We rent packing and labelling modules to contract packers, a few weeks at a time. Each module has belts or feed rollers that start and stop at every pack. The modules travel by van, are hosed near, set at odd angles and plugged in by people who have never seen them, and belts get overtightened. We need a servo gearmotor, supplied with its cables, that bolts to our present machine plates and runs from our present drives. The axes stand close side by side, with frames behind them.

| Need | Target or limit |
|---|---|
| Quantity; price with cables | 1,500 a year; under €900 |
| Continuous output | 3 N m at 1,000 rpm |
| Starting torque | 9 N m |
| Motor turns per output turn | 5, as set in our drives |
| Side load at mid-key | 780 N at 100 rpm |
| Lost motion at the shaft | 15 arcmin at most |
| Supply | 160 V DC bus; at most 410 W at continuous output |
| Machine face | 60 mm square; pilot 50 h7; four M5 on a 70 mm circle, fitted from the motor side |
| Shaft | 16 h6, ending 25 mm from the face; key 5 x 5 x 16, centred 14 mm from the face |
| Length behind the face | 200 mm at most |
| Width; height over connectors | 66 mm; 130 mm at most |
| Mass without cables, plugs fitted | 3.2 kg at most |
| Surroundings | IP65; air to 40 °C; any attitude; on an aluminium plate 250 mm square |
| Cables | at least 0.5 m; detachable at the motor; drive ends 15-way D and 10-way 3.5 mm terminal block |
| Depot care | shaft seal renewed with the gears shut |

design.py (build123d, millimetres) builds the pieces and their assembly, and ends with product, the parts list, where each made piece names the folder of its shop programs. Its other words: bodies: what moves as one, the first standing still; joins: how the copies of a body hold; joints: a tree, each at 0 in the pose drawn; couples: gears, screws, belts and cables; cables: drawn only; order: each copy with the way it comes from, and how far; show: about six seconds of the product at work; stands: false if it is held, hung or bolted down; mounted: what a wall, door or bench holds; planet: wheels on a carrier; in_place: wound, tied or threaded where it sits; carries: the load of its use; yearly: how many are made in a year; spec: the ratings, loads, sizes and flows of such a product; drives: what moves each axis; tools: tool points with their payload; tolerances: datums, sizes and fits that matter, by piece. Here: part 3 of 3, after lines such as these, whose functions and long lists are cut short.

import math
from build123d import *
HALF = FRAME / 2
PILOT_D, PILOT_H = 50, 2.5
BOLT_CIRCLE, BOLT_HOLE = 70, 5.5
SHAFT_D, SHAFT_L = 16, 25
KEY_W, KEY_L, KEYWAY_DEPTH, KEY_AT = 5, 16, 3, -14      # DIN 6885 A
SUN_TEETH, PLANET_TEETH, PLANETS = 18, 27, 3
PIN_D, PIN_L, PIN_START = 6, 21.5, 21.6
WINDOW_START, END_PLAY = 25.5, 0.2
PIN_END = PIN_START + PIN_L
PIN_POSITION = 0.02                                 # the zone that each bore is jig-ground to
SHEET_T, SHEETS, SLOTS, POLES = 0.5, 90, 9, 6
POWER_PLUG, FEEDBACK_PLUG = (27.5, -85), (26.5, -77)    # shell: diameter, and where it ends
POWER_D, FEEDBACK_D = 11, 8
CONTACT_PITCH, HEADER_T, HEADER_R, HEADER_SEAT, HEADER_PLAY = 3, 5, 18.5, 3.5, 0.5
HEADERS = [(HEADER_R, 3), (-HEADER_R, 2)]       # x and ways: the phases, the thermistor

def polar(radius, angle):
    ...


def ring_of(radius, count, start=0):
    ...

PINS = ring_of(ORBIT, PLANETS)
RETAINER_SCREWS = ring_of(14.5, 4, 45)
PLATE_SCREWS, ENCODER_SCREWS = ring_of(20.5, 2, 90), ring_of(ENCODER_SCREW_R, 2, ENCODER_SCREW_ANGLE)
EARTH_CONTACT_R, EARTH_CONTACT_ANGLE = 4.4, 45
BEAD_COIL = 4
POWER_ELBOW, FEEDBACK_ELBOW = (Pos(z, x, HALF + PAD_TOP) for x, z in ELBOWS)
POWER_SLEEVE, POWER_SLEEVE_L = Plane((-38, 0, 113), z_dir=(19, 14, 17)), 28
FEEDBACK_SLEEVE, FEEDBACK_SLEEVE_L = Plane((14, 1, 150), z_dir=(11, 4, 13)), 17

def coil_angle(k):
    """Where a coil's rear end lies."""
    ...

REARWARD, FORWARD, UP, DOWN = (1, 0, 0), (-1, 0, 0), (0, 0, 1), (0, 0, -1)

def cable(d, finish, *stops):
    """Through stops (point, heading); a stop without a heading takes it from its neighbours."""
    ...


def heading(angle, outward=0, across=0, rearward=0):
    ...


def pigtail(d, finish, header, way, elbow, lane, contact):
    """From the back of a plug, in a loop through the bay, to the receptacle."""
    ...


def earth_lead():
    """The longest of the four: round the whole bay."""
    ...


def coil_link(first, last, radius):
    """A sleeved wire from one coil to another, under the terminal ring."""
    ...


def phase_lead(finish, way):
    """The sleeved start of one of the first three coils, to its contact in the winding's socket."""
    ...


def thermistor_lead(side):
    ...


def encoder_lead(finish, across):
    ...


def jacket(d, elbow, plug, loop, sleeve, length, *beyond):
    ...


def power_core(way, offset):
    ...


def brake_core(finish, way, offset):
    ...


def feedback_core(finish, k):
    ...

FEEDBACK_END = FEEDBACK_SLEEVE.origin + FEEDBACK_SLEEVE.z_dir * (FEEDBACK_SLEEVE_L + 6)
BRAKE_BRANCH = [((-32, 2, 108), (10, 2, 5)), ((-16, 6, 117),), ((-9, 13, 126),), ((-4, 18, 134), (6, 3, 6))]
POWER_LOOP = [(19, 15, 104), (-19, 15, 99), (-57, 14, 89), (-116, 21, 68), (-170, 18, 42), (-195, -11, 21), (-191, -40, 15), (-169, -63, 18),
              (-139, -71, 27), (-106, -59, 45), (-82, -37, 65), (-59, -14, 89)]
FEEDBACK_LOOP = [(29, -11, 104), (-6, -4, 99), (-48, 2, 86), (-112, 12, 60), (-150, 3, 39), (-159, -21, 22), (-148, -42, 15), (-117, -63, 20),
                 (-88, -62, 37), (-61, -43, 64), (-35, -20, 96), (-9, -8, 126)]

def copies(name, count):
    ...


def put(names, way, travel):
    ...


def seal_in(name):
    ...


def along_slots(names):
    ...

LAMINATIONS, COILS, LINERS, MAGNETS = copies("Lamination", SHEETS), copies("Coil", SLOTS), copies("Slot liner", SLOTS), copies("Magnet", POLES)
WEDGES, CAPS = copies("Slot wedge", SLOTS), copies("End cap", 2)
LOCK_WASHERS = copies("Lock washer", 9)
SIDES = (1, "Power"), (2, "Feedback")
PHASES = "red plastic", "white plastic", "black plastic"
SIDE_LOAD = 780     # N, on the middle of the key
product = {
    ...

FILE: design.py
    # Supply: all from the servo drive, which is not part of the product. It holds the fuses and the current limit,
    # and its stop input cuts the motor's power (safe torque off).
    #   Motor rail, 160 V bus, 2.55 A rated, 7.3 A peak: terminal block, power cable 4 x 1.5 mm2, power plug and receptacle, leads U, V, W
    #     of 0.5 mm2, winding plug and socket, three coils in series for each phase, star point.
    #   Earth runs the same way to its own screw in the rear housing, and on through the tie screws and flange screws, whose washers bite
    #     through the anodising. The earth contact's spring bonds the power receptacle's shell, and through its nut the plug and the screen.
    #     Both bases are bonded by their washers and screws, which go dry into threads masked from the anodising.
    #   Encoder rail, 5 V 0.1 A, with A, B, index and three commutation tracks: D plug, feedback cable, plug and receptacle, encoder plug.
    #   Thermistor, two leads with reinforced insulation from the winding: its own socket and plug, feedback cable, the drive's trip input.
    #   The power cable's 24 V brake pair ends on spare contacts, as this version has no brake.
    "cables": [
        jacket(POWER_D, POWER_ELBOW, POWER_PLUG, POWER_LOOP, POWER_SLEEVE, POWER_SLEEVE_L),
        jacket(FEEDBACK_D, FEEDBACK_ELBOW, FEEDBACK_PLUG, FEEDBACK_LOOP, FEEDBACK_SLEEVE, FEEDBACK_SLEEVE_L, (FEEDBACK_END, FEEDBACK_SLEEVE.z_dir)),
        *[power_core(way, offset) for way, offset in enumerate(ring_of(2.6, 4, 180))],
        cable(4.5, "#2b3440 rubber", *BRAKE_BRANCH), brake_core("black plastic", 4, 0.9), brake_core("red plastic", 5, -0.9),
        *[feedback_core(finish, k) for k, finish in enumerate(("green plastic", "yellow plastic", "white plastic", "brown plastic"))],
        *[pigtail(1.2, finish, HEADERS[0], way, POWER_ELBOW, (2.5 - 2 * way, 0.5), polar(EARTH_CONTACT_R, EARTH_CONTACT_ANGLE + 90 * way)) for way, finish in enumerate(PHASES)],
        earth_lead(),
        *[phase_lead(finish, way) for way, finish in enumerate(PHASES)],
        *[coil_link(k, k + 3, 19.8 + k % 3) for k in range(SLOTS - 3)],
        *[coil_link(k, k + 1, HEADER_R) for k in (6, 7)],        # the star point
        *[thermistor_lead(side) for side in (-1, 1)],
        *[pigtail(0.9, "white plastic", HEADERS[1], way, FEEDBACK_ELBOW, (0.5 - 2 * way, -2), (2.8 * way - 1.4, -2)) for way in range(2)],
        *[encoder_lead(finish, 1.2 * (k - 1.5)) for k, finish in enumerate(("red plastic", "black plastic", "yellow plastic", "blue plastic"))],
    ],
    # Between these steps the stator is connected, flash-tested and varnished, and the rotor balanced.
    "order": [
        {"put": ["Main housing-1"]},
        {"group": "stator", "steps": [
            {"put": LAMINATIONS[:1]}, *[put(name, REARWARD, 5) for name in LAMINATIONS[1:]],
            along_slots(LINERS), put(CAPS[0], FORWARD, 10), put(CAPS[1], REARWARD, 10),
            *[{"put": [name], "in_place": "wound"} for name in COILS], along_slots(WEDGES),
            {"group": "thermistor", "steps": [{"put": ["Thermistor sleeve-1"]}, put("Thermistor-1", heading(coil_angle(BEAD_COIL), 0, 1), 10)]},
            put("@thermistor", REARWARD, 10),
            put("Terminal ring-1", REARWARD, 10), put(["Winding socket-1", "Thermistor socket-1"], REARWARD, 10)]},
        put("@stator", REARWARD, 65),       # wet with epoxy, into the housing at 170 C; then cured for an hour at 130 C
        put("Flange dowel-1", FORWARD, 10), put("Housing dowel-1", REARWARD, 10), seal_in("Housing O-ring-1"),
        {"group": "rear end", "steps": [
            {"put": ["Rear housing-1"]},
            *[put([f"Rotor bearing inner-{k}", f"Rotor bearing outer-{k}"], FORWARD, 30) for k in (2, 1)],
            put("Rotor shim-1", FORWARD, 20), put("Bearing retainer-1", FORWARD, 20), put(copies("Retainer screw", len(RETAINER_SCREWS)), FORWARD, 25),
            {"group": "rotor", "steps": [{"put": ["Rotor shaft-1"]}, *[put(name, FORWARD, 90) for name in MAGNETS], put("Magnet sleeve-1", FORWARD, 90)]},
            put("@rotor", FORWARD, 70),
            put("Lock nut-1", REARWARD, 45)]},
        # The gear end is still open. A mandrel slides in its seal bore, reaches through the stator and holds the sun's journal, so that
        # the rotor runs in between mandrel and tailstock, clear of the iron. The dowel clocks the housing before the sockets reach it.
        put("@rear end", REARWARD, 115),
        put(LOCK_WASHERS[4:8], REARWARD, 45), put(copies("Tie screw", 4), REARWARD, 80),
        # Seal and bearing go on in sight, with the stub backed up; the planets meet the sun while they turn freely, and the ring comes last
        put("Rotor seal-1", FORWARD, 50), put(["Sun bearing inner-1", "Sun bearing outer-1"], FORWARD, 45),
        {"group": "carrier", "steps": [
            {"put": ["Carrier shaft-1"]},
            # Grease holds both washers on their planet, and the pack slides into its window as one
            *[step for k, (y, z) in enumerate(ring_of(1, PLANETS)) for step in (
                {"group": f"planet {k + 1}", "steps": [{"put": [f"Planet-{k + 1}"]}, put(f"Needle cage-{k + 1}", FORWARD, 15),
                                                       put(f"Thrust washer-{k + 1}", FORWARD, 5), put(f"Thrust washer-{k + 1 + PLANETS}", REARWARD, 5)]},
                put(f"@planet {k + 1}", (0, y, z), 20), put(f"Planet pin-{k + 1}", FORWARD, 70))],
            put("Cheek shim-1", FORWARD, 50), put(["Front bearing inner-1", "Front bearing outer-1"], FORWARD, 50),
            put(["Rear bearing inner-1", "Rear bearing outer-1"], REARWARD, 10),
            put("Wave spring-1", REARWARD, 10)]},
        put("@carrier", FORWARD, 55),
        {"group": "ring", "steps": [{"put": ["Ring gear-1"]}, seal_in("Ring gear O-ring-1")]},
        put("@ring", FORWARD, 70),
        {"group": "flange", "steps": [{"put": ["Front flange-1"]}, put("Carrier shim-1", REARWARD, 15), seal_in("Flange O-ring-1")]},
        put("@flange", FORWARD, 50),
        put(LOCK_WASHERS[:4], FORWARD, 10), put(copies("Flange screw", 4), FORWARD, 30),
        put("Output seal-1", FORWARD, 35),      # over a fitting sleeve that covers keyway and shoulder
        put("Sealing washer-1", UP, 10), put("Fill plug-1", UP, 15),
        # Each insert goes in with its leads crimped on. Their plugs drop through the pad, and are pushed on from the open rear end
        *[step for k, side in SIDES for step in (
            {"group": f"{side} receptacle", "steps": [{"put": [f"{name}-{k}" for name in ("Elbow base", "Elbow knee", "Elbow nose", "Friction sleeve")]},
                                                     put([f"{side} pins-1"] + ["Earth spring-1"] * (side == "Power"), FORWARD, 30),
                                                     put(f"Receptacle O-ring-{k}", DOWN, 5)]},
            put(f"@{side} receptacle", UP, 10))],
        put(copies("Receptacle washer", 8), UP, 50), put(copies("Receptacle screw", 8), UP, 50),
        put(LOCK_WASHERS[8], REARWARD, 45), put("Earth lug-1", REARWARD, 45), put("Earth screw-1", REARWARD, 50),
        put(["Winding plug-1", "Thermistor plug-1"], REARWARD, 50),
        put("Encoder plate-1", REARWARD, 40), put(copies("Plate screw", len(PLATE_SCREWS)), REARWARD, 25),
        # Direct current in two phases locks the rotor while the hub is set; the case's slots take up what is left
        put("Hub shim-1", REARWARD, 10), put(["Encoder-1", "Encoder board-1", "Encoder hub-1"], REARWARD, 20), put("Encoder plug-1", REARWARD, 10),
        put("Hub screw-1", REARWARD, 15), put(copies("Encoder screw", 2), REARWARD, 25),
        {"group": "cover", "steps": [{"put": ["Rear cover-1"]}, seal_in("Cover O-ring-1")]},
        put("@cover", REARWARD, 10), put(copies("Cover screw", 4), REARWARD, 12),
        *[put(name, heading(90 * k, 1), 10) for k, name in enumerate(copies("Burn warning", 4))],
        put("Key-1", (0, 1, 0), 10),
        *[step for k, side in SIDES for step in (
            {"group": f"{side} cable", "steps": [{"put": [f"{side} {part}-1" for part in ("plug", "nut", "sockets", "cable seal")]}]},
            put(f"@{side} cable", FORWARD, 20))],
        put(["Power sleeve-1", "Feedback sleeve-1"], UP, 10), put("Terminal block-1", (0, 1, 0), 20), put(["D plug shell-1", "D plug insulator-1"], UP, 20),
    ],
    "show": [{"move": {"output": 90}, "seconds": 1.2}, {"move": {"output": 180}, "seconds": 1.2}, {"move": {"output": 720}, "seconds": 2, "steady": True},
             {"move": {"output": 0}, "seconds": 2}],
    # The pilot and the shaft fit the machine's H7 bores; the pin bores set the gears' centre distances
    "tolerances": {
        "Front flange": {"features": [{"at": [PILOT_D / 2, 0, -PILOT_H / 2], "size": "h7"}]},
        "Carrier shaft": {"features": [{"at": [-SHAFT_D / 2, 0, KEY_AT], "size": "h6"},
                                       *[{"at": [x, y, z], "d": PIN_D, "size": "H6", "position": PIN_POSITION} for x, y in PINS for z in (WINDOW_START - 1, PIN_END - 1)]]},
    },
    "stands": False,
    "mounted": ["Front flange-1"],
    "carries": [{"on": ["Carrier shaft-1"], "newtons": SIDE_LOAD}],
    # Mass: an estimate of 2.3 kg for the gearmotor, and 0.25 kg for the cables' plugs.
    # Power taken: 320 W at the shaft; 48 W in the copper, 24 W of drag, 17 W in the teeth
    "spec": {"grams": 2550, "volts": 160, "watts": 410, "ip": 65, "mates": [["Front flange-1", f"PCD {BOLT_CIRCLE}"]],
             "loads": [{"on": "Carrier shaft-1", "newtons": SIDE_LOAD, "way": list(DOWN), "at": [KEY_AT, 0, HALF]}, {"joint": "output", "newton_metres": 9}]},
}
